We've got an integrator building a marine-reptile exhibit for one museum, and they want a robotic ichthyosaur. Before they pay for a skin and floats, the museum wants to see it move. So this job is the bare swimming mechanism, run dry on its own stand on a table. It has to read as an ichthyosaur from the side, with tail, head and jaw moving and both front flippers flapping and twisting. One robot, no series to follow.

Keep it under 800 mm long, 500 mm across the flippers and 300 mm above the table, and under 4 kg with the stand so one person can carry it. The tail should swing at least 40 degrees each way at one full beat a second, with 2.7 N m at its drive. Head: 20 degrees each way. Jaw: 25 degrees of opening. Flippers: 35 of flap and 40 of twist, each way. Head, jaw and flap need 0.6 N m and twist 0.3 N m, all at 200 deg/s or better. It carries its own 11.1 V battery and runs half an hour with every drive at those loads; budget 58 W for that. The battery has to come out without tools. The site already has a 40 MHz radio transmitter, so take commands from that.

It lives indoors, up to 30 °C. Somebody will grab the tail while it's beating, and that mustn't break anything. People will also touch the flippers, so nothing hard on the outside there. I'd like to stay near €8,000 for parts and making, which for a single robot means no money for production tooling. How you make it and who you buy from is up to you.

---

**What the brief turns into**

- A 40 degree tail stroke at one beat a second peaks at 2π × 40 = 251 deg/s, with 2.7 N m behind it.
- Half an hour at 58 W takes 29 Wh.
- A grabbed tail means that the drive pulls at its limit against a fixed fin. That case sizes the tail.
- One robot at €8,000 favours flat plates, stock servos and short machining jobs.

**Decisions**

1. **One flat plate is both skeleton and silhouette.** A 6 mm acetal plate, cut to the animal's side view, carries everything. A moulded shell would need tooling, and a welded frame would still need a profile added. The bulkhead and belly pan give the plate its width.

2. **The tail bends; it isn't hinged.** A single root hinge would swing the tail like a paddle, and nine hinges would add nine sets of pins and play. I use one acetal sheet as the spine, with ten pairs of ribs at 15 mm pitch. Rounded feet leave 12 mm free in the inner bays and 10.5 mm in the first and last. A bay bends up to 5.5 degrees in a full stroke, so a 1.5 mm sheet sees at most 1.5 × 0.096 / (2 × 10.5) = 0.7 % strain, about 19 MPa. A 3 mm sheet would see twice that, above the 25 to 30 MPa that acetal endures in reversed bending.

3. **A rope pulls the tail from a drum.** Both halves of a 1.2 mm stainless rope lie at 18 mm radius, about the eyes' mean distance from the spine, so the fin turns as far as the drum. The pull is 2.7 / 0.018 = 150 N, or 233 N at the 4.2 N m limit. The rope breaks at 1200 N and its swaged ends hold 900 N.

4. **A grabbed tail closes up on stops.** Every second inner rib carries urethane bumpers, 1 mm short of the next rib and 10.25 mm from the spine's middle. Their outer edges touch from about 4.7 degrees and their middles at 1 / 10.25 rad = 5.6 degrees, about the end of the normal bend; from there they take the rope's pull off the spine. In the first bay the curved formers do this, at about 6.4 degrees.

5. **The tail motor lies down.** Upright, it would save two gears. But it is 48 mm across, and under the drum it would cut through the foot of the post that carries the tail. Lying along the centre line with 1:1 mitre gears, it takes only a gear's notch out of that post. The post is still only 12 mm wide at its narrowest and slit for the spine, so a 2 mm aluminium clamp on each side shares its load. At 11.1 V the 50 rpm gearmotor runs at about 275 deg/s.

6. **Four standard servos drive head, jaw and flaps through pushrods.** Each stalls at 2 N m and runs free at 430 deg/s, so at 0.6 N m it gives 430 × (1 − 0.3) = 301 deg/s. The joints' own hinges and bearings take weight and knocks, so the servo shafts see only the rods' pull. The flaps' arms are both 18 mm, so their ratio is 1. Head and jaw leverage varies from 0.94 to 1.36.

7. **Each flipper has a rocking cradle with its twist servo on board.** The spar passes square through the pan's slanted wall. Two bearings in the cradle's short barrel would stand about 10 mm apart and see 0.6 / 0.010 = 60 N. I put the second in a steady beside the gear, 38 mm from the first, which brings that to 16 N and holds the mesh. The twist gears carry 0.3 / 0.00625 = 48 N on small teeth of module 0.5, so they are hardened stainless 420.

8. **Soft flippers.** Urethane rubber is poured round a stainless core, so hands meet no metal on the blade. It needs only a simple mould. The rubber runs on along the spar, 1 mm thick, to the inner face of the pan's wall; without that, 9.5 mm of bare steel would show outside the pan. At 40 degrees of flap this cuff reaches 7.5 × tan 40° + 4 / cos 40° = 11.5 mm from the middle of the pan's slot, so the slot is 24 mm long; 21 mm would clear only a bare spar.

9. **Power and leads.** Three 18650 cells hold 11.1 V × 3.5 Ah = 39 Wh. The pack slides out to the left after two thumb screws are undone. Each 5 A servo converter supplies 3.7 A at most. Battery, motor, servo and sensor plugs are of different series, so none fits a wrong voltage. Two P-clips lead the loom round the left twist gears, and notches let the leads in with their plugs on.

10. **A folded steel stand.** The body's keel drops into a slot and the pan lies in a vee, so the robot lifts straight off.

**Making one robot**

- Routed: body plate, head plate, bulkhead, formers and tail plate in acetal; both snouts in polycarbonate. The tail plate isn't laser cut, because a melted edge would start cracks where it bends.
- Laser cut in acetal: cheeks, fin, packer, keeper, head horn and ribs. The ribs are then drilled, and all but the last pair rounded on the mill.
- Laser cut in metal: clamps and battery bar; the pan, stand and flipper cores are also bent. The pan's two spar slots are milled after bending, as they end only 0.5 mm from a bend.
- Turned: drum, shafts, spars, trunnions, posts, struts, bushes, sleeves and spacers.
- Milled: saddles, cradles, pivot blocks and steadies in aluminium; gear frame in acetal.
- Hobbed: twist gears and pinions. They are the costly exception to simple work.
- Sintered in nylon: the battery tray, a deep sleeve that would be awkward to mill.
- Sawn from stock angle: the two shelf angles. Poured: the flippers. Etched: the control board.
- Bought: gearmotor, mitre gears, servos, bearings, links, rope fittings, hinge, receiver and battery.

**Assembly and service**

1. Build the drive: bearings, gears, shaft and drum in the gear frame, then saddles and motor.
2. Clamp the tail plate in the body plate, and fit the drive, shelf angles and battery tray.
3. Screw on fin and ribs, thread the rope, and tension it with the tail straight and a bar in the drum's rim.
4. Fit the head servo, hinge leaves, struts and receiver.
5. Build both flipper units in the pan, set the gear mesh by sliding the twist servos, and hang the pan on the plate.
6. Build head and jaw, and screw them to the hinge.
7. Fit board, leads and battery, and run each axis slowly.

A flipper pulls out once its gear's set screw is undone.

**Check against the brief**

- Length: met, about 693 mm of 800. Width: met, at most 450 mm of 500 through the flippers' whole motion. Height: met, 268 mm of 300 above the table.
- Mass: met by estimate against 4 kg. The budget is 3.05 kg with the stand; the pieces add up nearer 3.3 kg. To be weighed.
- Ranges: met off the stand, with tail 45, head 25, flap 40 and twist 45 degrees each way, and jaw 30, each 5 more than asked. On the stand the flap is missed: a flipper has about 12 degrees of downstroke before it meets the table. Twist is limited there too. The stand must be taller, and narrower, as its ends lie in the flippers' full sweep; and as 300 − 268 leaves only 32 mm, the flippers must be shorter. By how much has to be worked out at full flap and twist.
- Tail beat: met by calculation. At the nominal 11.1 V the drive gives 275 deg/s against 251. Towards the end of a charge, below about 10 V, it would fall short of that peak, so there the controller's program, which this design doesn't include yet, must even out the stroke's speed: it averages only 4 × 40 = 160 deg/s, and under load 9 V still gives a little less than 275 × 9 / 11.1 = 223.
- Torques: met at the drives. Head, jaw and flap servos give at most 0.6 / 0.94 = 0.64 N m of the 0.9 that their current limit allows, twist servos 0.3 of 0.38, and the tail's motor 2.7 of its rated 2.8. Mitre gears, bearings and rope friction take part of the tail's pull before the last ribs; to be tested.
- Speed of the other axes: met. The worst is the head at a leverage of 1.36, about 246 deg/s at 0.6 N m, against 200.
- Running time: met by calculation, 39 Wh against 29. To be tested.
- Battery without tools: met, two thumb screws and a plug. 40 MHz radio: the receiver has that band, but the transmitter's channel and modulation must be asked for before it is bought.
- Nothing hard outside on the flippers: met. Rubber covers the blades, and the spars right into the pan's slots.
- Up to 30 °C: to be tested. The motor's bridge in a long stall is the part at risk, then the servos in a half-hour run.
- Grabbed tail: to be tested. I estimate 58 MPa in the spine if it is held at the last ribs, just under acetal's yield of about 65; the sum must still take in the hand's own push, and the drive's limit come down if that is too much. A long stall also heats the motor's bridge close to its limit, so the same missing program must end it: once the drum's sensor has shown the stroke falling short for 2 s, it switches the bridge off until the tail's command is back at rest.
- Looks: the outline has the long snout, dorsal fin and crescent tail; the museum has yet to judge the side view.
- Cost: not costed; quotes have to be set against the €8,000. Flat cut plates, stock servos and poured flippers serve it.
- Tipping: not acceptable. Robot and stand tip at about 10 degrees, and a push of roughly 1.5 N on the fin is enough. The stand must get feet to clamp to the table, and the keel a latch into the stand; these and the tail's post must be reckoned for a hand hauling on the tail.

Weak spots that I accept, save the first two, which stay open:

- Long running at full tail load will tire the spine. Its life must be worked out before release, and the free bays lengthened if it falls short.
- The open jaw dips about 5 mm below the tabletop, so the stand belongs at the table's edge until it is made taller.
- No drive has a brake.
- Nothing is sealed, so it stays out of water until it has its skin.

**Too easily tipped, too low for its flippers**

The changes to stand, keel and flippers named above aren't yet in the model that follows. They hold up its release.

design.py (build123d, millimetres) builds the pieces and their assembly, and ends with product, the parts list, where each made piece names the folder of its shop programs. Its other words: bodies: what moves as one, the first standing still; joins: how the copies of a body hold; joints: a tree, each at 0 in the pose drawn; loops: pins that close a linkage; couples: gears, screws, belts and cables; cables: drawn only; order: each copy with the way it comes from, and how far; show: about six seconds of the product at work; bends: pressed aside as the other moves; edge: stands at a table's edge; limbs: a latch, tab or flap that bends as part of its piece; yearly: how many are made in a year; spec: the ratings, loads, sizes and flows of such a product; drives: what moves each axis. Part 1 of 3:

FILE: design.py
"""Ichthyosaur swimming robot: the bare mechanism, run dry on its stand before it gets its skin. X points to the snout, Y to the animal's left."""

import math

from build123d import *


RIGHT, LEFT = SIDES = -1, 1
X, Y, Z = Vector(1, 0, 0), Vector(0, 1, 0), Vector(0, 0, 1)


def polar(radius, angle):
    return radius * math.cos(math.radians(angle)), radius * math.sin(math.radians(angle))


# ---------------------------------------------------------------- fastenings
PITCH = {2: 0.4, 2.5: 0.45, 3: 0.5, 4: 0.7}
CLEAR = {2: 2.2, 2.5: 2.7, 3: 3.2, 4: 4.3}
TAP_DRILL = {2: 1.6, 2.5: 2.05, 3: 2.5, 4: 3.3}
SUNK = {2.5: 5.6}  # countersinks for ISO 10642 heads
SLIP = 0.02  # off a shaft, where a hub or an inner ring is pushed on
RUN_OUT = 3  # pitches of drilled hole under a blind thread
LEAD_IN, CENTRE_HOLE = 0.3, 2
METAL_PRESS, PLASTIC_PRESS = 0.012, 0.04  # a bearing's seat is so much under its outer ring: N7 in metal
CORNER = 2  # inside corners of routed plates
DRUM_BEARING, SPAR_BEARING, PIVOT_BEARING = (8, 10.6, 16, 5), (5, 6.9, 11, 5), (3, 4.3, 7, 3)  # 688, 685, 683: bore, inner ring, outside, width
STEADY_BEARING, STEADY_FLANGE = (5, 6.5, 9, 3), (10.2, 0.6)  # MF95, and the diameter and width of its flange
PIN_D, PIN_LENGTH, PIN_SPRING = 3, 16, 0.04  # ISO 8748 coiled pins carry the tail's torque through all three hubs

# ---------------------------------------------------------------- servos and links
# Standard and micro servo cases: from the output along the case, and up from the underside of the tabs.
SERVO = dict(start=-10, end=30, width=20, base=-28, tab=2.5, ear=7, top=9, spline=6, tip=13.5, screw=3, tab_screw=2.5, holes=[(x, y) for x in (-14, 34) for y in (-5, 5)])
MICRO = dict(start=-6, end=17, width=12, base=-17.5, tab=1.5, ear=4.5, top=7, spline=4, tip=11.5, screw=2, tab_screw=2, holes=[(-8.5, 0), (19.5, 0)])
SERVO_PLAY, SPLINE_DEPTH = 0.3, 0.25
SERVO_SEAMS, SERVO_LEAD, SERVO_BOOT = (-20.5, -3), -24, (3.6, 4.5)  # heights of the case's seams and of its lead; diameter and length of the lead's boot
LEAD_NOTCH = (4.4, 6.2)  # in a servo's window, for the boot to pass
HORN_FACE, HORN_T, HORN_ARM = 14.5, 2.5, 18
BALL_D, BALL_LENGTH = 5, 4
LONG_CUP, SHORT_CUP, CUP_SOLID = 19, 12, 5  # ball centre to the end of the shank, and to the end of the rod

# ---------------------------------------------------------------- body plate
PLATE_T = 6  # calendered sheet, 5.8 to 6.2
FACE = PLATE_T / 2
ROOT_X, POST_X, POST_TOP = -114, -102, 169  # the post that holds the tail
KEEL_REST, KEEL_HOOK = 47, 43  # the flat that stands in the stand's slot, and the heel that drops behind it
SLIT_END, SLIT_PLAY = -104.5, 0.2  # the tail plate sits in a slit of the post, which the root screws draw shut
SLIT_SAW, SLIT_TOP = 80, 157  # above this height the slit runs out on the saw's arc and parts only the post's ear
ROOT_SCREWS = [(-108.5, 81), (-108.5, 113), (-108.5, 157), (-60, 81)]
CLAMP_T, CLAMP_FOOT = 2, (-8, 71, 91.5)  # front end, bottom and top of the root clamp's foot
GEAR_NOTCH = [(POST_X, 124, 3), (-107.6, 127.5, 3), (-107.6, 136, 3), (POST_X, 139.5, 3)]

# ---------------------------------------------------------------- tail drive
MOTOR_Z, MOTOR_D, MOTOR_PLAY = 145.5, 48, 0.5
SEAT_SHIFT = polar(MOTOR_PLAY / 2, 150)  # the seats' play lies on the side of the set screws, so that these bed the motor on its axis
MOTOR_X, GEARHEAD_LENGTH, CAN_LENGTH = -68, 39, 47
MOTOR_HOLE, MOTOR_SHAFT = 14.5, 8  # the gearhead's four holes lie on a square
MOTOR_SPIGOT, SPIGOT_RECESS, FRAME_PILOT = (35, 2), 22, (35.05, 2.3)  # the gearhead's spigot centres the gear frame
SHELF_Z, ANGLE_LEG, ANGLE_T, ANGLE_LENGTH = 117, 25, 3, 86
ANGLE_SCREWS, SHELF_HOLE = [(-62, 98.5), (12, 98.5)], 3.6  # the saddles settle to the motor in wide holes
SADDLE_T, SADDLE_W, SADDLE_H = 25, 56, 49
SADDLE_XS = (MOTOR_X + SADDLE_T / 2, 0.5)
SADDLE_MOUTH = (26, 15)  # the vee that opens the seat: half width and depth
SADDLE_FOOT, SADDLE_SET = (6, 21), (7, 158)  # screws from below: x and y; set screws: x and height
FRAME_SCREW = (16.5, 122)
FRAME_W, FRAME_BOTTOM, FRAME_TOP = 42, 103, 169
FRAME_LENGTH = MOTOR_X - POST_X
FRAME_ROOM = [(-11, 122.5, 4.5), (11, 122.5, 4.5), (17, 129, 4.5), (17, 162.5, 16.5), (-17, 162.5, 16.5), (-17, 129, 4.5)]
FRAME_WINDOW = (-84.5, 144, 10, 26)  # x, z, width, height
LOWER_BEARING_Z, FRAME_WAY = 105, 13
DRUM_X = -91
MITRE_MODULE, MITRE_TEETH, MITRE_FACE, MITRE_BACK, MITRE_HUB, MITRE_PIN = 1.5, 20, 6, 22, 20, 19.2
SHAFT_D, SHAFT_FLAT, SHAFT_FOOT, SHAFT_TOP = 8, 0.5, 97, 190
SHAFT_COLLAR, SHAFT_STUB = (10, 1.5), 4
DRUM_D, DRUM_T, DRUM_LIFT, DRUM_BOSS, DRUM_HUB = 52, 9, 3, 10.4, 18
DRUM_H = SHAFT_TOP - FRAME_TOP
GEAR_SPACER = (DRUM_BOSS, SHAFT_D + 0.1, MOTOR_Z - MITRE_BACK - LOWER_BEARING_Z - DRUM_BEARING[3])  # sets the upright gear's mounting distance
CABLE_D, CABLE_R, GROOVE_W = 1.2, 18, 1.6  # 7 x 19 stainless rope, 1200 N, against 233 N at the drive's limit; its radius is the eyes' mean distance from the spine, so the fin turns as far as the drum
DRUM_GROOVE, DRUM_PIN = 6, 16.5
DRUM_HOLES, DRUM_HOLE_D = [polar(13, 45 + 90 * k) for k in range(4)], 6
CABLE_BALL, BALL_POCKET = 4, (4.1, DRUM_D / 2 - CABLE_R + 1.1)  # a ball swaged to the cable's middle lies in a pocket of the drum
TOMMY_HOLE, TOMMY_AT = (3, 5), (-75, 9.4)  # a bar in the rim holds the drum while the cable is tensioned: size, angle and height
SENSOR_EAR, SENSOR_EAR_T = 12.5, 2

# ---------------------------------------------------------------- tail
LEAF_T, FIN_T = 1.5, 3  # the spine is one sheet; the fin laps it on the left and a packer on the right
RIB_T, RIB_FIRST, RIB_PITCH, RIB_FOOT, RIB_LAND, RIB_SCREW_IN, RIB_TIP = 6, -127, 15, 4, 8, 3.5, 4
RIB_SPANS = [(143, 193), (140, 188), (137, 184), (136, 181), (134, 178), (132, 175), (130, 172), (130, 170), (131, 169), (132, 169)]
RIB_TS = [RIB_T] * 9 + [10]  # the last pair takes the cable's pull on a wider foot
RIB_SEATS = [FACE + CLAMP_T - LEAF_T / 2] + [0] * 8 + [FIN_T]  # the first pair stands on the root clamps, the last on fin and packer
RIB_XS = [RIB_FIRST - RIB_PITCH * k - (t - RIB_T) / 2 for k, t in enumerate(RIB_TS)]
INNER_RIBS, LAST_RIB = range(1, len(RIB_XS) - 1), len(RIB_XS) - 1
RIB_ROUND = 1.5  # on the eyes' mouths, and on the inner ribs' feet, which leaves 12 mm of spine free in a bay
TIP_START, TIP_STEP, EYE_IN = (27, 175), (1, 2.5), 5  # out from the spine's face, and height
RIB_TIPS = [(TIP_START[0] - TIP_STEP[0] * k, TIP_START[1] - TIP_STEP[1] * min(k, LAST_RIB - 1)) for k in range(len(RIB_XS))]
RIB_EYES = [(out - EYE_IN, height) for out, height in RIB_TIPS[:-1] + RIB_TIPS[-2:-1]]  # on one straight line; the last span runs square into the adjuster
EYE_D, ADJUSTER_END, ADJUSTER_BORE, ADJUSTER_MOUTH, CABLE_STOP = 2, 8.5, 1.5, 0.4, (3.5, 6)
FORMER_EYE, FORMER_EYE_D = tuple(start - step * RIB_T / RIB_PITCH for start, step in zip(RIB_EYES[0], TIP_STEP)), 4  # on the cable's line, and clear of it
# A bay bends 4 to 5.5 degrees in a full stroke. At 5.6 the next rib meets a bumper, which takes the drive's pull off the spine if the tail is held; in the first bay the former does that.
BUMPER, BUMPER_STEM, BUMPER_HOLE, BUMPER_OUT, BUMPER_DROP = (7, 8), (3.2, 2.5), 3, 9.5, 7
BUMPER_ATS = {k: (BUMPER_OUT, RIB_EYES[k][1] - BUMPER_DROP) for k in INNER_RIBS[1::2]}  # every second rib has one on each face
LAP_FRONT, LAP_REAR = RIB_XS[-1] + RIB_TS[-1] / 2, RIB_XS[-1] - RIB_TS[-1] / 2
TAIL_SWING, BEND_RIBS, BEND_ANGLES = 45, (2, 8), (19.5, 25.5)  # the even bend of the nine bays is reckoned at two places, ahead of these ribs
BEND_XS, BEND_Z = [RIB_XS[k] + RIB_PITCH / 2 for k in BEND_RIBS], 150
EAR_FRONT, EAR_REAR, EAR_TOP = -118.5, RIB_FIRST - RIB_T / 2, RIB_SPANS[0][1]  # behind the drum, post and clamps grip the spine to the top of the first ribs
POST_EAR = [(EAR_FRONT, POST_TOP, CORNER), (EAR_FRONT, EAR_TOP, 2), (EAR_REAR, EAR_TOP, 2), (EAR_REAR, 139, 20), (ROOT_X, 105, 20)]
TAIL_EDGE = [(-118, 71, 5), (-197, 117, 40), (LAP_REAR, 132, 1), (LAP_REAR, 169, 1), (-245, 169, 100), (-157, 184.5, 100), (EAR_FRONT, 198, 2), (EAR_FRONT, 168, CORNER)]
TAIL_TAB = [(-106.5, 168, 1), (SLIT_END, SLIT_TOP, 5), (SLIT_END, 138, 1), (-107.6, 136, CORNER), (-107.6, 127.5, CORNER), (SLIT_END, 125.5, 1), (SLIT_END, CLAMP_FOOT[1], 1)]
FIN_EDGE = [(LAP_FRONT, 131, 1), (-305, 140.5, 26), (-336, 109, 70), (-385, 89, 150), (-441, 77.5, 3), (-400, 102, 70), (-371, 141, 120),
            (-357, 197, 200), (-360, 258, 7), (-338, 249, 25), (-318, 216, 120), (-298, 169, 22), (LAP_FRONT, 169, 1)]
FORMER = [(10, 169, 2), (31.5, 158.5, 10), (40, 148.5, 35), (48, 119, 50), (44.5, 104, 2), (34.5, 104, 4.5), (34.5, 94.5, 2.5), (41, 94.5, 2), (37.5, 88.5, 2.5), (27, 88.5, 4.5),
          (27, 79.5, 4.5), (35.5, 73, 5), (49, 86, 50), (59.5, 119, 66), (50, 154, 60), (26, 178, 6), (10, 178, 2)]
FORMER_CENTRE, FORMER_R, FORMER_SLOT, FORMER_SLOT_ARC = (-11, 119), 62.5, 2.5, (-36, 36)
FORMER_SCREWS = [(14.5, 173), (30.5, 166.5)]
FIRST_RIB_TIP = [(31, 160, 4), (37.5, 167, 4), (27, 179, 6), (14, 181, 10)]

# ---------------------------------------------------------------- neck, head and jaw
NECK, NECK_LEAN, NECK_GAP, HEAD_SWING = Vector(84.5, 0, 138.5), 10, 8, 25
HINGE_LENGTH, HINGE_HOLES = 44, (11.5, 15)
HEAD_SERVO = Vector(53, -FACE, 135)
HEAD_HORN = [(92.5, -FACE), (105.5, -FACE), (104.5, -24.5, 3.2), (97.5, -24.5, 3.2)]
HEAD_HORN_Z, HEAD_HORN_T, HEAD_HORN_SCREWS, HEAD_BALL = 106, 6, (97, 102), (101, -21)
JAW_SERVO, JAW_HORN_ANGLE = Vector(98.5, FACE, 68), -110
JAW_PIVOT, JAW_PIN = (121, 62.5), (121, 42)  # the link's pin is on the left cheek
JAW_RANGE = [-3, 27]  # 30 degrees from wide open to shut
SNOUT_T, CHEEK_T, BUSH_D, BUSH_PLAY = 6.35, 3, 5, 0.06
LAP_X, LAP_PLAY, NOSE_END = 168, 0.2, [(216, 97.5), (210, 73.5)]
UPPER_SCREWS = [(181.5, 101.5), (178.5, 85), (201, 90)]
LOWER_SCREWS = [(160.5 + 13 * k, 25 - 4 * k) for k in range(3)]
UPPER_SNOUT = [(LAP_X + LAP_PLAY, 73, 2), (209, 73.5, 100), (265, 69, 5), (266, 81, 6), (218, 100, 200), (191, 111, 100), (LAP_X + LAP_PLAY, 118, 2)]
LOWER_SNOUT = [(151, 17, 2), (198, 7.5, 150), (222, 1.5, 40), (246, 1.5, 1.5), (246, 5.5, 2), (201, 19, 200), (154, 35, 2)]
CHEEK = [(109.5, 74, 9.5), (112.5, 57, 30), (112, 42, 7), (102, 38, 6), (98.5, 25.5, 4), (137, 19.5, 200), (198.5, 7.5, 1), (202, 19, 1), (154.5, 36, 8), (127, 74.3, 11)]
JAW_POST_D, JAW_POST_LENGTH = 7, 11.3

# ---------------------------------------------------------------- belly pan
PAN_T, PAN_BEND, PAN_LENGTH = 2, 2, 73
PAN_HALF, PAN_TOP, PAN_LIP, PAN_WALL, PAN_KEEL = 87, 86, 10, 28, 10
WALL_LEAN, FLOOR_RISE = 30, 20
KNUCKLE = (PAN_HALF - polar(PAN_WALL, WALL_LEAN)[1], PAN_TOP - PAN_LIP - polar(PAN_WALL, WALL_LEAN)[0])
PAN_BOTTOM = KNUCKLE[1] - (KNUCKLE[0] - PAN_KEEL) * math.tan(math.radians(FLOOR_RISE))
KEEL_Z, KEEL_SCREWS = PAN_BOTTOM + PAN_T, (18, 50)
SPAR_SLOT = (10, 24)  # clears the flipper's cuff at full flap
BULKHEAD_T, HALVING_Z, HALVING_PLAY = PLATE_T, 63, 0.4  # the bulkhead is halved into the body plate
WIRE_NOTCH, WIRE_NOTCH_W = (44, 46.5), 5  # open to the edge, so that a lead goes in with its plug on
STRUT_X, STRUT_Z = 69.5, 81
STRUT_STEPS = [(8, 28), (4.5, 22), (6.5, 32)]  # diameter and length, from the body plate out
RECEIVER, RECEIVER_X, RECEIVER_Z, CRYSTAL = (17, 35, 37), 56.5, 66.5, (10, 9, 5)  # size and middle; the crystal's holder on top
POCKET_DEPTH, POCKET_PLAY = 2, 0.4  # the receiver's seat in the body plate
POST_ZS, POST_D, KEEPER_T = (70, 59), 7, 3
POST_LENGTH, STANDOFF_THREAD = RECEIVER[1] - POCKET_DEPTH, 9
KEEPER = [(48, 53, 3), (STRUT_X + 4, 53, 3), (STRUT_X + 4, POST_ZS[0] + 4, 4), (48, POST_ZS[0] + 4, 3)]  # it swings clear of the receiver about its upper screw
KEEPER_Y = FACE + POST_LENGTH + KEEPER_T

# ---------------------------------------------------------------- battery and loom, on the left flank
BATTERY, BATTERY_PLAY = (56, 19, 69), 0.8  # three 18650 cells side by side: width, height and length
PAD, PAD_SQUEEZE = (10, 3), 0.5  # on the bar, which presses the battery home with it
TRAY_WALL, TRAY_BACK, TRAY_LENGTH, TRAY_EAR, BAR_W, BAR_T = 2, 3, 55, 11, 10, 3
TRAY_X, TRAY_Z, TRAY_SPAN = (ANGLE_SCREWS[0][0] + ANGLE_SCREWS[1][0]) / 2, ANGLE_SCREWS[0][1], ANGLE_SCREWS[1][0] - ANGLE_SCREWS[0][0]
TRAY_HOLES = [(way * TRAY_SPAN / 2, 0) for way in (-1, 1)]
BATTERY_POST = [(6, TRAY_BACK), (8, BATTERY[2] + PAD[1] - PAD_SQUEEZE)]  # the thin end passes the tray's ear and is the nut of an angle screw
BAR_Y = FACE + ANGLE_T + sum(length for _, length in BATTERY_POST)
CLIP_D, CLIP_T, CLIP_W, CLIP_REACH = 8, 1, 8, 11
CLIP_POSTS, CLIP_POST_LENGTH, LOOM_BEND = [(STRUT_X, POST_ZS[0]), (30.5, 166)], 45, 20  # two P-clips lead the loom round the left twist gears
CLIP_Y = FACE + CLIP_POST_LENGTH

# ---------------------------------------------------------------- flipper units: u runs in along the spar, w up across it
SPAR_X, PIVOT_IN = 37.5, 7.5
PIVOT_Y = (PAN_HALF + KNUCKLE[0]) / 2 - polar(PIVOT_IN, WALL_LEAN)[0]
PIVOT_Z = (PAN_TOP - PAN_LIP + KNUCKLE[1]) / 2 + polar(PIVOT_IN, WALL_LEAN)[1]
FLAP_SWING, TWIST_SWING, TWIST_POSE = 40, 45, 20  # at rest the leading edge is turned down
FLAP_SERVO_Y, FLAP_HORN_ANGLE = 41, 70
BARREL_HALF, BARREL_END = 11, 18
SPAR_SEAT, SEAT_MOUTH = 8, (12, 2.4)  # the shoulder of the spar's outer bearing; diameter and end of the wider way to it, past the trunnions
BARREL = [(-5.2, 0, 4), (1.1, -7.5, 2), (BARREL_END, -7.5, 1), (BARREL_END, 7.5, 1), (1.1, 7.5, 2)]
FORK_TOP, FORK_T = 39, 12
FORK = [(12.5, -5, 2), (17, -11, 1), (FORK_TOP, -11), (FORK_TOP, -6.3), (20, -6.3, 2.2), (20, 17.3, 2.2), (FORK_TOP, 17.3), (FORK_TOP, 22), (17, 22, 1), (16, 16, 2.5),
        (10.8, 13.5, 2.5), (10.8, 5, 2.5), (12.5, 1, 5)]
CRADLE_PIN, PIN_BOSS, SPAR_CLEAR = polar(HORN_ARM, FLAP_HORN_ANGLE - WALL_LEAN), (5, 3), 9
TRUNNION_D, TRUNNION_PRESS, TRUNNION_LENGTH, TRUNNION_COLLAR = 4, 0.03, 5, [(5.4, 0.5), (PIVOT_BEARING[1], 0.5)]
BLOCK_BASE, BLOCK_T, BLOCK_SCREW, BLOCK_CLEAR = PAN_T - PIVOT_IN, 6, 7, 5.5
BLOCK = [(BLOCK_BASE, -10), (1.5, -10, 2), (5.5, -5, 2), (5.5, 5, 2), (1.5, 10, 2), (BLOCK_BASE, 10)]
BLOCK_X = BARREL_HALF + sum(length for _, length in TRUNNION_COLLAR)
GEAR_MODULE, GEAR_TEETH, GEAR_BACKLASH, GEAR_FACE, GEAR_HUB, GEAR_LENGTH, GEAR_SET = 0.5, 25, 0.05, 5, 11, 10.5, 7.8
GEAR_CENTRES, GEAR_TIPS, GEAR_U = GEAR_MODULE * GEAR_TEETH, GEAR_MODULE * (GEAR_TEETH + 2), 47.5
GEAR_HRC, PINION_HRC = 34, 48  # hardened through, for 640 MPa on the flanks; the gear is tempered softer, for its thread and so that the pair doesn't gall
PINION_BORE, PINION_DEPTH = MICRO["spline"] - 2 * SPLINE_DEPTH, FORK_TOP + MICRO["tip"] - GEAR_U  # the socket for the micro servo's 4 mm, 25-tooth spline
PINION_RELIEF = (4.2, 0.5)  # diameter and width of the groove in which the broach runs out
SPAR_D, SPAR_FLAT, SPAR_HEAD, SPAR_SHOULDER, SPAR_TANG = 5, 0.5, 6, SPAR_SEAT - SPAR_BEARING[3], (20, 29)
SPAR_END = GEAR_U + GEAR_LENGTH
STEADY_U, STEADY_T = FORK_TOP + MICRO["tab"], 4  # the steady lies on the twist servo's tabs and bears the spar next to its gear
STEADY = [(-16, -11.5, 2), (-3, -11.5, 6), (7, -4, 6), (7, 4, 6), (-1, 12, 6), (-1, 22.5, 4), (-16, 22.5, 2), (-16, 17.3, 1), (-6.2, 17.3, 1.8), (-6.2, -6.3, 1.8), (-16, -6.3, 1)]
STEADY_HOLES = [(-GEAR_CENTRES, w) for w, _ in MICRO["holes"]]
STEADY_FACE = STEADY_U + STEADY_T + STEADY_FLANGE[1]  # the gear's boss bears on the inner ring here
SLEEVE_D, SLEEVE_BORE, SLEEVE_LENGTH = 6.8, 5.1, STEADY_FACE - STEADY_BEARING[3] - SPAR_SEAT
GEAR_BOSS = GEAR_U - STEADY_FACE
CORE_T, CORE_W, CORE_BEND, CORE_RISE, CORE_LENGTH, CORE_SWEEP = 1.5, 12, 1.5, 12, 85, 0.35
CORE_HOLES, CORE_HOLE_D = (30, 50, 70), 5  # the rubber keys into these
CUFF_D, CUFF_START = 8, PIVOT_IN - PAN_T  # the flipper's rubber runs on along the spar, to the inner face of the pan's wall
# Sections of the flipper: out along the spar, trailing and leading edge, underside and top. The root tapers, to clear the pan at full flap.
FLIPPER = [(17, -14, 17, -6, 11), (19, -17.5, 25.5, -6.5, 17), (22, -19.5, 29.5, -6.5, 21), (27, -21, 23, -6, 18.5), (34, -24, 13, -5.5, 13.5), (43, -31, 9, -4, 12.5), (58, -41, 7, 0.5, 14.5),
           (78, -48, 3.5, 5, 18), (98, -52.5, -3, 10, 21), (112, -55.5, -10.5, 13, 23), (124, -55.5, -19, 16.5, 24.5), (133, -55, -28, 19, 25), (138, -54, -38, 21, 25), (140.5, -51, -45, 22.5, 24.5)]

# ---------------------------------------------------------------- control board, on the left of the saddles
BOARD, BOARD_CORNER, BOARD_Z, BOARD_SPACER = (100, 52, 1.6), 2, 141, (6, 6)
BOARD_X, BOARD_RISE = sum(SADDLE_XS) / 2, SADDLE_SET[1] - BOARD_Z
BOARD_HOLES = [(BOARD_X - x, z) for x in SADDLE_XS for z in (-BOARD_RISE, BOARD_RISE)]
BOARD_Y = SADDLE_W / 2 + BOARD_SPACER[1]
BATTERY_SOCKET, MOTOR_SOCKET = (-43, -8.5), (-43, 5)  # the middle of each socket's row of pins
SIGNAL_SOCKETS = {"head": (-41, 21), "jaw": (-41, -21), "right twist": (-17.5, -21), "left twist": (-6, -21), "right flap": (5.5, -21), "left flap": (17, -21)}  # JST XH, 6 V
INPUT_SOCKETS = {"receiver": (41, -21), "sensor": (41, 21)}  # JST PH, 5 V: no servo's plug fits these
XT30, JST_VH, JST_XH, JST_PH = (10.2, 5.2, 10.5, 17), (7.9, 8.5, 9, 14), (9.9, 5.75, 7, 10), (7.9, 4.5, 6, 8)  # length, width, height and mated height
XT30_PINS, VH_PINS = (5, 1.8), (3.96, 1.7)  # pitch and hole

# ---------------------------------------------------------------- stand
STAND_T, STAND_BEND = 2, 1  # stiff enough to be tumbled
STAND_H = 71
STAND_XS, STAND_YS = (-40, 4.5), (-94, 131)
STAND_SLOT, STAND_CORNER = 6.8, 2  # for the keel; the top's front corners
STAND_NOTCH, STAND_GAP = (60, 66), (85.5, -1)  # half width and floor of the room for the flap servos; half width and rear end of that for the pan
STAND_RELIEF = (-13, 100, 17)  # the front left corner is cut away beyond this, out of the flipper's sweep over the table
STAND_VENTS, STAND_VENT = [(-27 + 4 * k, 21.5) for k in range(5)], (2, 12)
STAND_END_HOLE, STAND_FRONT_SLOT = (-29, 58, 4), (-46, 41, 5, 14)

TOP, BOTTOM = (Align.CENTER, Align.CENTER, Align.MAX), (Align.CENTER, Align.CENTER, Align.MIN)


# ================================================================ places
def at(point, z_dir, x_dir=None):
    return Plane(origin=point, z_dir=z_dir, x_dir=x_dir).location


def upright(y):
    """A plate cut to the side view: its underside lies at y, and its top faces right."""
    return at((0, y, 0), -Y, X)


def neck(along, ahead):
    """The side view of a point that lies along the neck's pin and ahead of it."""
    cos, sin = polar(1, NECK_LEAN)
    return NECK.X - along * sin + ahead * cos, NECK.Z + along * cos + ahead * sin


def inward(side):
    cos, sin = polar(1, WALL_LEAN)
    return Vector(0, -side * cos, sin)


def across(side):
    cos, sin = polar(1, WALL_LEAN)
    return Vector(0, side * sin, cos)


def bay(side, u=0.0, w=0.0, x=0.0):
    """A point of a flipper unit, from the crossing of its two axes."""
    return Vector(SPAR_X + x, side * PIVOT_Y, PIVOT_Z) + inward(side) * u + across(side) * w


def on_spar(side, u, x=0.0, turn=TWIST_POSE):
    """Z in along the spar, or along the twist servo's shaft beside it, and Y up through the flipper."""
    return at(bay(side, u, x=x), inward(side), X * side) * Rot(0, 0, -side * turn)


def leaf_face(rib, side):
    """Where the foot of a rib lies."""
    return side * (LEAF_T / 2 + RIB_SEATS[rib])


def eye(rib, side):
    """The middle of a rib's eye."""
    out, height = RIB_EYES[rib]
    return Vector(RIB_XS[rib], side * (LEAF_T / 2 + out), height)


def rib_screws(rib):
    return RIB_SPANS[rib][0] + RIB_SCREW_IN, RIB_SPANS[rib][1] - RIB_SCREW_IN


def servo_holes(output, angle):
    """The tab screws of a standard servo whose case points along angle."""
    cos, sin = polar(1, angle)
    return [(output[0] + x * cos - y * sin, output[1] + x * sin + y * cos) for x, y in SERVO["holes"]]


def hinge_holes(way):
    return [neck(along, way * HINGE_HOLES[0]) for along in (-HINGE_HOLES[1], HINGE_HOLES[1])]


def pan_line(depth, radius):
    """The pan's section from rim to rim, depth inside its outer face."""
    half = [(PAN_HALF - depth, PAN_TOP)]
    for (y, z), before, after in (((PAN_HALF, PAN_TOP - PAN_LIP), 0, WALL_LEAN), (KNUCKLE, WALL_LEAN, 90 - FLOOR_RISE), ((PAN_KEEL, PAN_BOTTOM), 90 - FLOOR_RISE, 90)):
        dy, dz = polar(depth / math.cos(math.radians(after - before) / 2), (before + after) / 2)
        half.append((y - dy, z + dz, radius))
    return [(-y, *rest) for y, *rest in half] + half[::-1]


NECK_AXIS = Vector(-polar(1, NECK_LEAN)[1], 0, polar(1, NECK_LEAN)[0])
HEAD_SERVO_AT, JAW_SERVO_AT = ((HEAD_SERVO.X, HEAD_SERVO.Z), 90 + NECK_LEAN), ((JAW_SERVO.X, JAW_SERVO.Z), 90)
FLAP_SERVO_ATS = [((side * FLAP_SERVO_Y, PIVOT_Z), 90 + side * 90) for side in SIDES]
STRUT_HOLES = [(STRUT_X, z) for z in (STRUT_Z, *POST_ZS)]
HORN_HOLES = [(x, HEAD_HORN_Z + HEAD_HORN_T / 2) for x in HEAD_HORN_SCREWS]
RIB_HOLES = [[(x, z) for z in rib_screws(k)] for k, x in enumerate(RIB_XS)]
SADDLE_FEET = [(x * SADDLE_FOOT[0], y * SADDLE_FOOT[1]) for x in (-1, 1) for y in SIDES]
FRAME_HOLES = [(side * y, z) for side in SIDES for y, z in (FRAME_SCREW, (MOTOR_HOLE, MOTOR_Z + MOTOR_HOLE))]
BLOCK_HOLES = [(w * BLOCK_SCREW, x * (BLOCK_X + BLOCK_T / 2)) for x in (-1, 1) for w in (-1, 1)]
LIP_XS = (BULKHEAD_T / 2, STRUT_X)
SPAR_IN_FLIPPER = at((0, 0, 0), -X, -Y)
SHAFT_PINS = [z - SHAFT_FOOT for z in (MOTOR_Z - MITRE_PIN, FRAME_TOP + DRUM_PIN)]
SEAT_AT = (SEAT_SHIFT[0], MOTOR_Z - SHELF_Z + SEAT_SHIFT[1])
BALL_POCKET_AT = at((DRUM_D / 2, 0, DRUM_GROOVE), X)
TOMMY_HOLE_AT = at((*polar(DRUM_D / 2, TOMMY_AT[0]), TOMMY_AT[1]), (*polar(1, TOMMY_AT[0]), 0))


# ================================================================ features
def outline(corners):
    """A sketch from corners (x, y) or (x, y, radius)."""
    with BuildSketch() as sketch:
        Polygon(*[corner[:2] for corner in corners], align=None)
        for x, y, radius in (corner for corner in corners if len(corner) > 2):
            fillet(sketch.vertices().sort_by_distance((x, y, 0))[0], radius)
    return sketch.sketch


def servo_window(output, angle, notch=(0, 0)):
    with BuildSketch() as sketch:
        with Locations(Pos(*output) * Rot(0, 0, angle) * Pos(SERVO["start"] - SERVO_PLAY, 0)):
            RectangleRounded(SERVO["end"] - SERVO["start"] + 2 * SERVO_PLAY, SERVO["width"] + 2 * SERVO_PLAY, CORNER, align=(Align.MIN, Align.CENTER))
            if notch[0]:
                RectangleRounded(2 * notch[1], notch[0], CORNER)
    return sketch.sketch


def through(d, points):
    """Holes square through a plate."""
    with Locations(*points):
        Cylinder(d / 2, 100, mode=Mode.SUBTRACT)


def bored(d, depth, places, lead_in=0):
    """Flat-ended holes, down from each place."""
    with Locations(*places):
        Cylinder(d / 2, depth, align=TOP, mode=Mode.SUBTRACT)
        if lead_in:
            Cone(d / 2, d / 2 + lead_in, lead_in, align=TOP, mode=Mode.SUBTRACT)


def countersunk(size, depth, places):
    bored(CLEAR[size], depth, places, (SUNK[size] - CLEAR[size]) / 2)


def pilot_depth(size, depth):
    return depth + RUN_OUT * PITCH[size]


def drill_point(d):
    return d / 2 / math.tan(math.radians(59))


def drilled(d, depth, places):
    """Blind holes with the drill's point, down from each place."""
    bored(d, depth, places)
    with Locations(*[place * Pos(0, 0, -depth) for place in places]):
        Cone(0, d / 2, drill_point(d), align=TOP, mode=Mode.SUBTRACT)


def tapped(size, depth, places):
    """Blind threads, down from each place, with the drilled hole under them."""
    bored(size, depth, places)
    drilled(TAP_DRILL[size], pilot_depth(size, depth), places)


def pin_holes(heights):
    """Across a hub or shaft that stands on the Z axis."""
    through(PIN_D, [at((0, 0, z), X) for z in heights])


def centre_hole(z):
    """For the tailstock, in the upper end of a shaft."""
    with Locations((0, 0, z)):
        Cone(0, CENTRE_HOLE / 2, CENTRE_HOLE / 2 / math.tan(math.radians(30)), align=TOP, mode=Mode.SUBTRACT)


def turned(profile):
    """The section of a turned piece from (radius, z), ready to revolve about Z."""
    return Plane.XZ * outline(profile)


def stepped(steps, start=0.0, lead_in=LEAD_IN):
    """The (radius, z) of a shaft of (diameter, length) steps, chamfered at both ends."""
    points, z = [], start
    for d, length in steps:
        points += [(d / 2, z), (d / 2, z + length)]
        z += length
    (r0, z0), (r1, z1) = points[0], points[-1]
    return [(0, z0), (r0 - lead_in, z0), (r0, z0 + lead_in), *points[1:-1], (r1, z1 - lead_in), (r1 - lead_in, z1), (0, z1)]


def tooth(module, teeth, backlash):
    """One 20 degree involute tooth along +X, standing a little into its wheel."""
    pitch = module * teeth / 2
    base, root, tip = pitch * math.cos(math.radians(20)), pitch - 1.25 * module, pitch + module

    def flank(radius, way):
        roll = [math.tan(a) - a for a in (math.radians(20), math.acos(min(base / radius, 1)))]
        return polar(radius, way * math.degrees(math.pi / 2 / teeth - backlash / 2 / pitch + roll[0] - roll[1]))

    with BuildSketch() as sketch:
        with BuildLine():
            for way in (-1, 1):
                ThreePointArc(flank(max(base, root), way), flank(pitch, way), flank(tip, way))
            Line(flank(tip, -1), flank(tip, 1))
            foot = [Vector(flank(root - module / 10, way)) + Vector(0, way * module / 6) for way in (-1, 1)]
            Polyline(flank(max(base, root), -1), *foot, flank(max(base, root), 1))
        make_face()
    return sketch.sketch


def spur_wheel():
    one = tooth(GEAR_MODULE, GEAR_TEETH, GEAR_BACKLASH)
    with BuildSketch() as sketch:
        Circle(GEAR_MODULE * (GEAR_TEETH / 2 - 1.25))
        with PolarLocations(0, GEAR_TEETH):
            add(one)
    return sketch.sketch


def spline_corners(d):
    """A servo's 25-tooth spline."""
    return [polar(d / 2 - SPLINE_DEPTH * (k % 2), 7.2 * k) for k in range(50)]


def spline(d):
    return outline(spline_corners(d))


# ================================================================ body
def receiver_pocket():
    with BuildSketch() as sketch:
        with Locations((RECEIVER_X, RECEIVER_Z)):
            RectangleRounded(RECEIVER[0] + POCKET_PLAY, RECEIVER[2] + POCKET_PLAY, CORNER)
    return sketch.sketch


def make_body_plate():
    slot = (-HALVING_PLAY / 2, BULKHEAD_T + HALVING_PLAY / 2)
    heel = [(ROOT_X, CLAMP_FOOT[1], 1), (-46, KEEL_HOOK, 10), (STAND_XS[0] - CORNER, KEEL_HOOK, 1), (STAND_XS[0] - CORNER, KEEL_REST, CORNER)]
    belly = [(slot[0], KEEL_REST, 1), (slot[0], HALVING_Z + 1, CORNER), (slot[1], HALVING_Z + 1, CORNER), (slot[1], KEEL_Z, 1), (58, KEEL_Z, 1)]
    front = [(58, 54, CORNER), (74, 54, 2), (74, 85, 20), (*neck(-26, -NECK_GAP / 2), 6), (*neck(37, -NECK_GAP / 2), 2)]
    back = [(67, 178, 20), (55, 181.5, 40), (38, 189, 60), (21, 193, 100), (-43, 213, 8), (-66, 251, 60), (-79, 266, 22), (-93.5, 270.5, 6), (-95, 231, 50), (-106, 206, 12), (ROOT_X, 201, 2)]
    drum = [(ROOT_X, 183.5, 1), (-101, 183.5, 1), (-101, 206, CORNER), (-80, 206, CORNER), (-80, 183.5, 1), (-63.5, 183.5, CORNER), (-63.5, 170, 1)]
    motor = [(20, 170, 4), (29.5, 154, 6), (29.5, 137, 6), (19, SHELF_Z - 0.5, 3), (MOTOR_X + 1, SHELF_Z - 0.5, 1), (MOTOR_X + 1, FRAME_BOTTOM - 1, CORNER), (-80, FRAME_BOTTOM - 1, 1),
             (-80, 95.5, CORNER), (POST_X, 95.5, CORNER), *GEAR_NOTCH, (POST_X, POST_TOP, 1), *POST_EAR]
    with BuildPart() as plate:
        extrude(outline(heel + belly + front + back + drum + motor), PLATE_T)
        extrude(servo_window(*HEAD_SERVO_AT, LEAD_NOTCH), PLATE_T, mode=Mode.SUBTRACT)
        extrude(Pos(0, 0, PLATE_T) * receiver_pocket(), -POCKET_DEPTH, mode=Mode.SUBTRACT)
        through(SERVO["tab_screw"], servo_holes(*HEAD_SERVO_AT))
        through(CLEAR[3], ROOT_SCREWS + ANGLE_SCREWS + STRUT_HOLES + CLIP_POSTS[1:])
        through(CLEAR[2.5], hinge_holes(-1) + RIB_HOLES[0])
        with BuildSketch(Plane.XY.offset(FACE)):
            with Locations((SLIT_END - SLIT_SAW / 2, SLIT_TOP)):
                Circle(SLIT_SAW / 2)
                Rectangle(SLIT_SAW, SLIT_TOP, align=(Align.CENTER, Align.MAX))
            with Locations((EAR_FRONT, EAR_TOP)):
                Rectangle(EAR_FRONT - EAR_REAR, EAR_TOP - SLIT_TOP, align=Align.MAX)
        extrude(amount=(LEAF_T + SLIT_PLAY) / 2, both=True, mode=Mode.SUBTRACT)
        tapped(3, 7, [at((x, KEEL_Z, FACE), -Y) for x in KEEL_SCREWS])
    return plate.part


def make_root_clamp():
    end, bottom, top = CLAMP_FOOT
    with BuildPart() as clamp:
        extrude(outline([(ROOT_X, bottom, 2), (end, bottom, 2), (end, top, 2), (POST_X, top, CORNER), *GEAR_NOTCH, (POST_X, POST_TOP, 2), *POST_EAR]), CLAMP_T)
        through(CLEAR[3], ROOT_SCREWS)
        through(CLEAR[2.5], RIB_HOLES[0])
    return clamp.part


def angle_holes(side):
    """The holes in the shelf and in the web."""
    return [(x + dx - MOTOR_X, y - side * FACE, 0) for x in SADDLE_XS for dx, y in SADDLE_FEET if y * side > 0], [(x - MOTOR_X, 0, z - SHELF_Z) for x, z in ANGLE_SCREWS]


def make_shelf_angle(side):
    """Stock angle 25 x 25 x 3, with its corner on the X axis."""
    shelf, web = angle_holes(side)
    with BuildPart() as angle:
        extrude(Plane.YZ * outline([(0, 0), (side * ANGLE_LEG, 0), (side * ANGLE_LEG, -ANGLE_T), (side * ANGLE_T, -ANGLE_T), (side * ANGLE_T, -ANGLE_LEG), (0, -ANGLE_LEG)]), ANGLE_LENGTH, dir=X)
        bored(SHELF_HOLE, ANGLE_T, [Pos(point) for point in shelf])
        bored(CLEAR[3], ANGLE_T, [at(point, -Y * side) for point in web])
    return angle.part


def make_right_angle():
    return make_shelf_angle(RIGHT)


def make_left_angle():
    return make_shelf_angle(LEFT)


def saddle_blank():
    (wide, deep), half = SADDLE_MOUTH, SADDLE_W / 2
    return outline([(-half, 0), (half, 0), (half, SADDLE_H), (wide, SADDLE_H), (0, SADDLE_H - deep), (-wide, SADDLE_H), (-half, SADDLE_H)])


def make_saddle():
    with BuildPart() as saddle:
        extrude(Plane.YZ * saddle_blank(), SADDLE_T / 2, both=True)
        bored(MOTOR_D + MOTOR_PLAY, SADDLE_T, [at((SADDLE_T / 2, *SEAT_AT), X)], LEAD_IN)
        bored(MOTOR_D + MOTOR_PLAY, 1, [at((-SADDLE_T / 2, *SEAT_AT), -X)], LEAD_IN)
        tapped(3, 8, [at((x, y, 0), -Z) for x, y in SADDLE_FEET])
        tapped(3, 7, [at((-SADDLE_T / 2, side * FRAME_SCREW[0], FRAME_SCREW[1] - SHELF_Z), -X) for side in SIDES])
        bored(3, 10, [at((x * SADDLE_SET[0], -SADDLE_W / 2, SADDLE_SET[1] - SHELF_Z), -Y) for x in (-1, 1)])
        bored(3, 10, [at((0, SADDLE_W / 2, BOARD_Z + BOARD_RISE - SHELF_Z), Y)])
        tapped(3, 6, [at((0, SADDLE_W / 2, BOARD_Z - BOARD_RISE - SHELF_Z), Y)])
    return saddle.part


def frame_window():
    x, z, width, height = FRAME_WINDOW
    with BuildSketch() as sketch:
        with Locations((x - DRUM_X, z)):
            SlotOverall(height, width, rotation=90)
    return sketch.sketch


def make_gear_frame():
    """About the drum's axis, with heights as in the body."""
    rear, (_, _, seat, width) = POST_X - DRUM_X, DRUM_BEARING
    with BuildPart() as frame:
        with BuildSketch(Plane.YZ.offset(rear)):
            with Locations((0, FRAME_BOTTOM)):
                Rectangle(FRAME_W, FRAME_TOP - FRAME_BOTTOM, align=(Align.CENTER, Align.MIN))
        extrude(amount=FRAME_LENGTH)
        extrude(Plane.YZ.offset(rear) * outline(FRAME_ROOM), FRAME_LENGTH, dir=X, mode=Mode.SUBTRACT)
        bored(*FRAME_PILOT, [at((rear + FRAME_LENGTH, 0, MOTOR_Z), X)], LEAD_IN)
        extrude(Plane.XZ * frame_window(), FRAME_W, both=True, mode=Mode.SUBTRACT)
        bored(FRAME_WAY, FRAME_TOP - FRAME_BOTTOM, [Pos(0, 0, FRAME_TOP)])
        bored(seat - PLASTIC_PRESS, width, [Pos(0, 0, FRAME_TOP)], LEAD_IN)
        bored(seat - PLASTIC_PRESS, LOWER_BEARING_Z - FRAME_BOTTOM + width, [at((0, 0, FRAME_BOTTOM), -Z)], LEAD_IN)
        bored(CLEAR[3], FRAME_LENGTH, [at((rear, y, z), -X) for y, z in FRAME_HOLES])
        tapped(2, 5, [at((0, side * SENSOR_EAR, FRAME_BOTTOM), -Z) for side in SIDES])
    return frame.part


def drum_shaft_profile():
    collar = LOWER_BEARING_Z - SHAFT_COLLAR[1]
    return stepped([(SHAFT_STUB - SLIP, collar - SHAFT_FOOT), SHAFT_COLLAR, (SHAFT_D - SLIP, SHAFT_TOP - LOWER_BEARING_Z)])


def make_drum_shaft():
    with BuildPart() as shaft:
        revolve(turned(drum_shaft_profile()), Axis.Z)
        centre_hole(SHAFT_TOP - SHAFT_FOOT)
        pin_holes(SHAFT_PINS)
        with Locations((SHAFT_FLAT - SHAFT_STUB / 2, 0, 0)):
            Box(2, SHAFT_D, FRAME_BOTTOM - SHAFT_FOOT, align=(Align.MAX, Align.CENTER, Align.MIN), mode=Mode.SUBTRACT)
    return shaft.part


def make_gear_spacer():
    return make_tube(*GEAR_SPACER)


def drum_profile():
    top = DRUM_LIFT + DRUM_T
    return [*stepped([(DRUM_BOSS, DRUM_LIFT)], lead_in=0.2)[:3], (DRUM_BOSS / 2, DRUM_LIFT), *stepped([(DRUM_D, DRUM_T)], DRUM_LIFT)[1:-1], (DRUM_HUB / 2, top), *stepped([(DRUM_HUB, DRUM_H)])[-3:]]


def make_drum():
    with BuildPart() as drum:
        revolve(turned(drum_profile()), Axis.Z)
        with BuildSketch(Plane.XY.offset(DRUM_GROOVE)):
            Circle(DRUM_D / 2)
            Circle(CABLE_R - CABLE_D / 2, mode=Mode.SUBTRACT)
        extrude(amount=GROOVE_W / 2, both=True, mode=Mode.SUBTRACT)
        bored(SHAFT_D, DRUM_H, [at((0, 0, 0), -Z)], LEAD_IN)
        through(DRUM_HOLE_D, DRUM_HOLES)
        drilled(*BALL_POCKET, [BALL_POCKET_AT])
        drilled(*TOMMY_HOLE, [TOMMY_HOLE_AT])
        pin_holes([DRUM_PIN])
    return drum.part


# ================================================================ tail
def tail_outline():
    with BuildSketch() as sketch:
        add(outline(TAIL_EDGE + TAIL_TAB))
        for d, holes in ((CLEAR[3], ROOT_SCREWS[:3]), (CLEAR[2.5], sum(RIB_HOLES, []))):
            with Locations(*holes):
                Circle(d / 2, mode=Mode.SUBTRACT)
    return sketch.sketch


def make_tail_plate():
    """It stands on the centre plane, with its places as in the body."""
    sheet = tail_outline()
    with BuildPart() as plate:
        extrude(Plane.XZ * sheet, LEAF_T / 2, both=True)
    return plate.part


def make_fin_packer():
    low, high = RIB_SPANS[-1]
    with BuildPart() as packer:
        extrude(outline([(LAP_REAR, low, 1), (LAP_FRONT, low, 1), (LAP_FRONT, high, 1), (LAP_REAR, high, 1)]), FIN_T)
        through(CLEAR[2.5], RIB_HOLES[-1])
    return packer.part


def make_tail_fin():
    with BuildPart() as fin:
        extrude(outline(FIN_EDGE), FIN_T)
        through(CLEAR[2.5], RIB_HOLES[-1])
    return fin.part


def rib_section(rib):
    """X out from the spine's face, Y up."""
    (low, high), (out, height), seat = RIB_SPANS[rib], RIB_TIPS[rib], RIB_SEATS[rib]
    tip, land = [(out, height - RIB_TIP, 3.5), (out, height + RIB_TIP, 3.5)] if rib else FIRST_RIB_TIP, seat + RIB_FOOT
    return outline([(seat, low), (land, low, 1), (land, low + RIB_LAND, 1), *tip, (land, high - RIB_LAND, 1), (land, high, 1), (seat, high)])


def make_rib(rib):
    """The same both ways up, for right and left. The first rib carries the former; the last is tapped for the cable's adjuster."""
    with BuildPart() as part:
        extrude(rib_section(rib), RIB_TS[rib])
        if rib == LAST_RIB:
            through(3, [RIB_EYES[rib]])
        else:
            through(EYE_D, [RIB_EYES[rib]])
            fillet(part.edges(Select.LAST).filter_by(GeomType.CIRCLE), RIB_ROUND)
        if rib in INNER_RIBS:
            fillet(part.edges().filter_by(Axis.Y).group_by(Axis.X)[0], RIB_ROUND)
        if rib in BUMPER_ATS:
            through(BUMPER_HOLE, [BUMPER_ATS[rib]])
        if rib == 0:
            through(CLEAR[3], FORMER_SCREWS)
        bored(CLEAR[2.5], RIB_FOOT, [at((RIB_SEATS[rib], z, RIB_TS[rib] / 2), -X) for z in rib_screws(rib)])
    return part.part


def former_arc():
    """The middle line of the former's slot."""
    (x, y), (start, end) = FORMER_CENTRE, FORMER_SLOT_ARC
    return Edge.make_three_point_arc(*[(x + dx, y + dy) for dx, dy in (polar(FORMER_R, angle) for angle in (start, (start + end) / 2, end))])


def make_former():
    with BuildPart() as former:
        extrude(outline(FORMER), RIB_T)
        with BuildSketch():
            SlotArc(former_arc(), FORMER_SLOT)
        extrude(amount=RIB_T, mode=Mode.SUBTRACT)
        through(FORMER_EYE_D, [FORMER_EYE])
        through(3, FORMER_SCREWS)
    return former.part


# ================================================================ head
def make_head_plate():
    crown = [(*neck(30, NECK_GAP / 2), 3), (101, 165, 45), (152, 128.5, 42), (170, 125, 35), (195, 106, 60), (*NOSE_END[0], 1)]
    palate = [(*NOSE_END[1], 1), (192, 74.5, 60), (165, 70.5, 40), (137, 74, 3), (129, 54, 7), (113, 50, 4), (112, 26.5, 4), (78, 28, 2), (78, 61, 50), (83, 100, 10), (*neck(-25, NECK_GAP / 2), 6)]
    with BuildPart() as plate:
        extrude(outline(crown + palate), PLATE_T)
        extrude(servo_window(*JAW_SERVO_AT, LEAD_NOTCH), PLATE_T, mode=Mode.SUBTRACT)
        with Locations((LAP_X, 0, 0)):
            Box(100, 300, FACE, align=(Align.MIN, Align.CENTER, Align.MIN), mode=Mode.SUBTRACT)
        through(SERVO["tab_screw"], servo_holes(*JAW_SERVO_AT))
        through(CLEAR[2.5], hinge_holes(1) + HORN_HOLES)
        through(CLEAR[4], UPPER_SCREWS)
        through(BUSH_D, [JAW_PIVOT])
    return plate.part


def snout_lap():
    """The half lap in which the head plate's nose lies."""
    (x0, z0), (x1, z1) = NOSE_END
    return outline([(LAP_X - 5, 2 * z1 - z0), (2 * x1 - x0 + LAP_PLAY, 2 * z1 - z0), (2 * x0 - x1 + LAP_PLAY, 2 * z0 - z1), (LAP_X - 5, 2 * z0 - z1)])


def make_upper_snout():
    with BuildPart() as snout:
        extrude(outline(UPPER_SNOUT), SNOUT_T)
        extrude(Pos(0, 0, SNOUT_T / 2) * snout_lap(), SNOUT_T, mode=Mode.SUBTRACT)
        through(CLEAR[4], UPPER_SCREWS)
    return snout.part


def make_lower_snout():
    with BuildPart() as snout:
        extrude(outline(LOWER_SNOUT), SNOUT_T)
        through(CLEAR[4], LOWER_SCREWS)
    return snout.part

def make_cheek(side):
    with BuildPart() as cheek:
        extrude(outline(CHEEK), CHEEK_T)
        through(CLEAR[4], LOWER_SCREWS)
        through(CLEAR[2.5], [JAW_PIVOT])
        if side == LEFT:
            through(CLEAR[2], [JAW_PIN])
    return cheek.part


def make_right_cheek():
    return make_cheek(RIGHT)


def make_left_cheek():
    return make_cheek(LEFT)


def tube_profile(d, bore, length):
    return stepped([(d, length)], lead_in=LEAD_IN if d - bore > 2.5 else 0.2)


def make_tube(d, bore, length):
    with BuildPart() as tube:
        revolve(turned(tube_profile(d, bore, length)), Axis.Z)
        through(bore, [(0, 0)])
    return tube.part


def make_jaw_bush():
    return make_tube(BUSH_D - BUSH_PLAY, CLEAR[2.5], SNOUT_T)


def make_jaw_post():
    return make_tube(JAW_POST_D, 2, JAW_POST_LENGTH)


def make_head_horn():
    with BuildPart() as horn:
        extrude(outline(HEAD_HORN), HEAD_HORN_T)
        through(2, [HEAD_BALL])
        tapped(2.5, 7, [at((x, -FACE, HEAD_HORN_T / 2), Y) for x in HEAD_HORN_SCREWS])
    return horn.part


# ================================================================ belly
def make_pan():
    section = outline(pan_line(0, PAN_BEND + PAN_T) + pan_line(PAN_T, PAN_BEND)[::-1])
    with BuildPart() as pan:
        extrude(Plane.YZ * section, PAN_LENGTH, dir=X)
        for side in SIDES:
            with BuildSketch(Plane(origin=bay(side, -PIVOT_IN), z_dir=inward(side), x_dir=across(side))):
                SlotOverall(SPAR_SLOT[1], SPAR_SLOT[0])
            extrude(amount=PAN_T, mode=Mode.SUBTRACT)
            countersunk(2.5, PAN_T, [at(bay(side, -PIVOT_IN, w, x), -inward(side)) for w, x in BLOCK_HOLES])
            bored(CLEAR[3], PAN_T, [at((x, side * PAN_HALF, STRUT_Z), Y * side) for x in LIP_XS])
        bored(CLEAR[3], PAN_T, [at((x, 0, PAN_BOTTOM), -Z) for x in KEEL_SCREWS])
    return pan.part


def make_bulkhead():
    half = (PLATE_T + HALVING_PLAY) / 2
    with BuildPart() as bulkhead:
        extrude(outline(pan_line(PAN_T, PAN_BEND + 1) + [(half, PAN_TOP, 1), (half, HALVING_Z - 2, CORNER), (-half, HALVING_Z - 2, CORNER), (-half, PAN_TOP, 1)]), BULKHEAD_T)
        for place in FLAP_SERVO_ATS:
            extrude(servo_window(*place), BULKHEAD_T, mode=Mode.SUBTRACT)
            through(SERVO["tab_screw"], servo_holes(*place))
        with BuildSketch():
            with Locations(*[(side * WIRE_NOTCH[0], WIRE_NOTCH[1] - WIRE_NOTCH_W) for side in SIDES]):
                SlotCenterToCenter(2 * WIRE_NOTCH_W, WIRE_NOTCH_W, rotation=90)
        extrude(amount=BULKHEAD_T, mode=Mode.SUBTRACT)
        tapped(3, 7, [at((side * (PAN_HALF - PAN_T), STRUT_Z, BULKHEAD_T / 2), X * side) for side in SIDES])
    return bulkhead.part


def make_standoff(steps):
    length = sum(length for _, length in steps)
    with BuildPart() as standoff:
        revolve(turned(stepped(steps)), Axis.Z)
        tapped(3, STANDOFF_THREAD, [at((0, 0, 0), -Z), Pos(0, 0, length)])
    return standoff.part


def make_strut():
    return make_standoff(STRUT_STEPS)


def make_keeper_post():
    return make_standoff([(POST_D, POST_LENGTH)])


def make_keeper():
    with BuildPart() as keeper:
        extrude(outline(KEEPER), KEEPER_T)
        through(CLEAR[3], STRUT_HOLES[1:])
    return keeper.part


# ================================================================ battery and loom
def make_battery_tray():
    """A sleeve for the battery, which stands out of it far enough to be gripped."""
    width, height = (size + BATTERY_PLAY for size in BATTERY[:2])
    with BuildPart() as tray:
        with BuildSketch():
            SlotOverall(width + 2 * TRAY_WALL, height + 2 * TRAY_WALL)
        extrude(amount=TRAY_LENGTH)
        with BuildSketch():
            SlotCenterToCenter(TRAY_SPAN, TRAY_EAR)
        extrude(amount=TRAY_BACK)
        with BuildSketch(Plane.XY.offset(TRAY_BACK)):
            SlotOverall(width, height)
        extrude(amount=TRAY_LENGTH, mode=Mode.SUBTRACT)
        chamfer(tray.faces().sort_by(Axis.Z)[-1].inner_wires()[0].edges(), TRAY_WALL / 2)
        through(BATTERY_POST[0][0] + 0.3, TRAY_HOLES)
    return tray.part


def make_battery_post():
    return make_standoff(BATTERY_POST)


def make_battery_bar():
    with BuildPart() as bar:
        with BuildSketch():
            SlotCenterToCenter(TRAY_SPAN, BAR_W)
        extrude(amount=BAR_T)
        through(CLEAR[3], TRAY_HOLES)
    return bar.part


def make_clip_post():
    return make_standoff([(POST_D, CLIP_POST_LENGTH)])


# ================================================================ flipper units
def make_cradle(side):
    """X along the spar, Z along the flap axis."""
    fork = -GEAR_CENTRES - FORK_T / 2
    with BuildPart() as cradle:
        extrude(outline(BARREL), BARREL_HALF, both=True)
        extrude(Pos(0, 0, fork) * outline(FORK), FORK_T)
        with Locations((*CRADLE_PIN, fork)):
            Cylinder(PIN_BOSS[0] / 2, PIN_BOSS[1], align=TOP)
        bored(TRUNNION_D, BARREL_HALF, [at((0, 0, way * BARREL_HALF), Z * way) for way in (-1, 1)], LEAD_IN)
        bored(SPAR_CLEAR, 2 * BARREL_END, [at((BARREL_END, 0, 0), X)])
        bored(SEAT_MOUTH[0], BARREL_END, [at((SEAT_MOUTH[1], 0, 0), X)])
        bored(SPAR_BEARING[2] - METAL_PRESS, SPAR_SEAT - SEAT_MOUTH[1], [at((SEAT_MOUTH[1], 0, 0), -X)], LEAD_IN)
        tapped(2, 6, [at((FORK_TOP, w, -GEAR_CENTRES), X) for w, _ in MICRO["holes"]] + [at((*CRADLE_PIN, fork - PIN_BOSS[1]), -Z)])
        if side == LEFT:
            mirror(about=Plane.XZ, mode=Mode.REPLACE)
    return cradle.part


def make_right_cradle():
    return make_cradle(RIGHT)


def make_left_cradle():
    return make_cradle(LEFT)


def make_pivot_block():
    with BuildPart() as block:
        extrude(outline(BLOCK), -BLOCK_T)
        through(BLOCK_CLEAR, [(0, 0)])
        bored(PIVOT_BEARING[2] - METAL_PRESS, PIVOT_BEARING[3], [Pos()], LEAD_IN)
        tapped(2.5, 5, [at((BLOCK_BASE, w * BLOCK_SCREW, -BLOCK_T / 2), -X) for w in (-1, 1)])
    return block.part


def trunnion_profile():
    return stepped([(TRUNNION_D + TRUNNION_PRESS, TRUNNION_LENGTH), *TRUNNION_COLLAR, (PIVOT_BEARING[0] - SLIP, PIVOT_BEARING[3])], BARREL_HALF - BLOCK_X - TRUNNION_LENGTH)


def make_trunnion():
    with BuildPart() as trunnion:
        revolve(turned(trunnion_profile()), Axis.Z)
    return trunnion.part


def spar_profile():
    return stepped([(SPAR_HEAD, SPAR_TANG[1] + SPAR_SHOULDER), (SPAR_D - SLIP, SPAR_END - SPAR_SHOULDER)], -SPAR_TANG[1])


def make_spar():
    with BuildPart() as spar:
        revolve(turned(spar_profile()), Axis.Z)
        centre_hole(SPAR_END)
        with Locations((0, 0, -SPAR_TANG[0])):
            Box(SPAR_HEAD, SPAR_HEAD, SPAR_TANG[1], align=(Align.CENTER, Align.MIN, Align.MAX), mode=Mode.SUBTRACT)
        with Locations((SPAR_D / 2 - SPAR_FLAT, 0, GEAR_U + GEAR_FACE)):
            Box(2, SPAR_D, GEAR_LENGTH, align=(Align.MIN, Align.CENTER, Align.MIN), mode=Mode.SUBTRACT)
    return spar.part


def make_spar_sleeve():
    return make_tube(SLEEVE_D, SLEEVE_BORE, SLEEVE_LENGTH)


def make_spar_steady():
    """The same both ways up, for right and left."""
    with BuildPart() as steady:
        extrude(outline(STEADY), STEADY_T / 2, both=True)
        bored(STEADY_BEARING[2] - METAL_PRESS, STEADY_T / 2, [at((0, 0, way * STEADY_T / 2), Z * way) for way in (-1, 1)], LEAD_IN)
        through(CLEAR[2], STEADY_HOLES)
    return steady.part


def make_twist_gear():
    with BuildPart() as gear:
        extrude(spur_wheel(), GEAR_FACE)
        revolve(turned([(0, GEAR_FACE), (GEAR_HUB / 2, GEAR_FACE), *stepped([(GEAR_HUB, GEAR_LENGTH)])[-3:]]), Axis.Z)
        Cylinder(SLEEVE_D / 2, GEAR_BOSS, align=TOP)
        bored(SPAR_D, GEAR_BOSS + GEAR_LENGTH, [at((0, 0, -GEAR_BOSS), -Z)], LEAD_IN)
        bored(3, GEAR_HUB / 2, [at((GEAR_HUB / 2, 0, GEAR_SET), X)])
    return gear.part
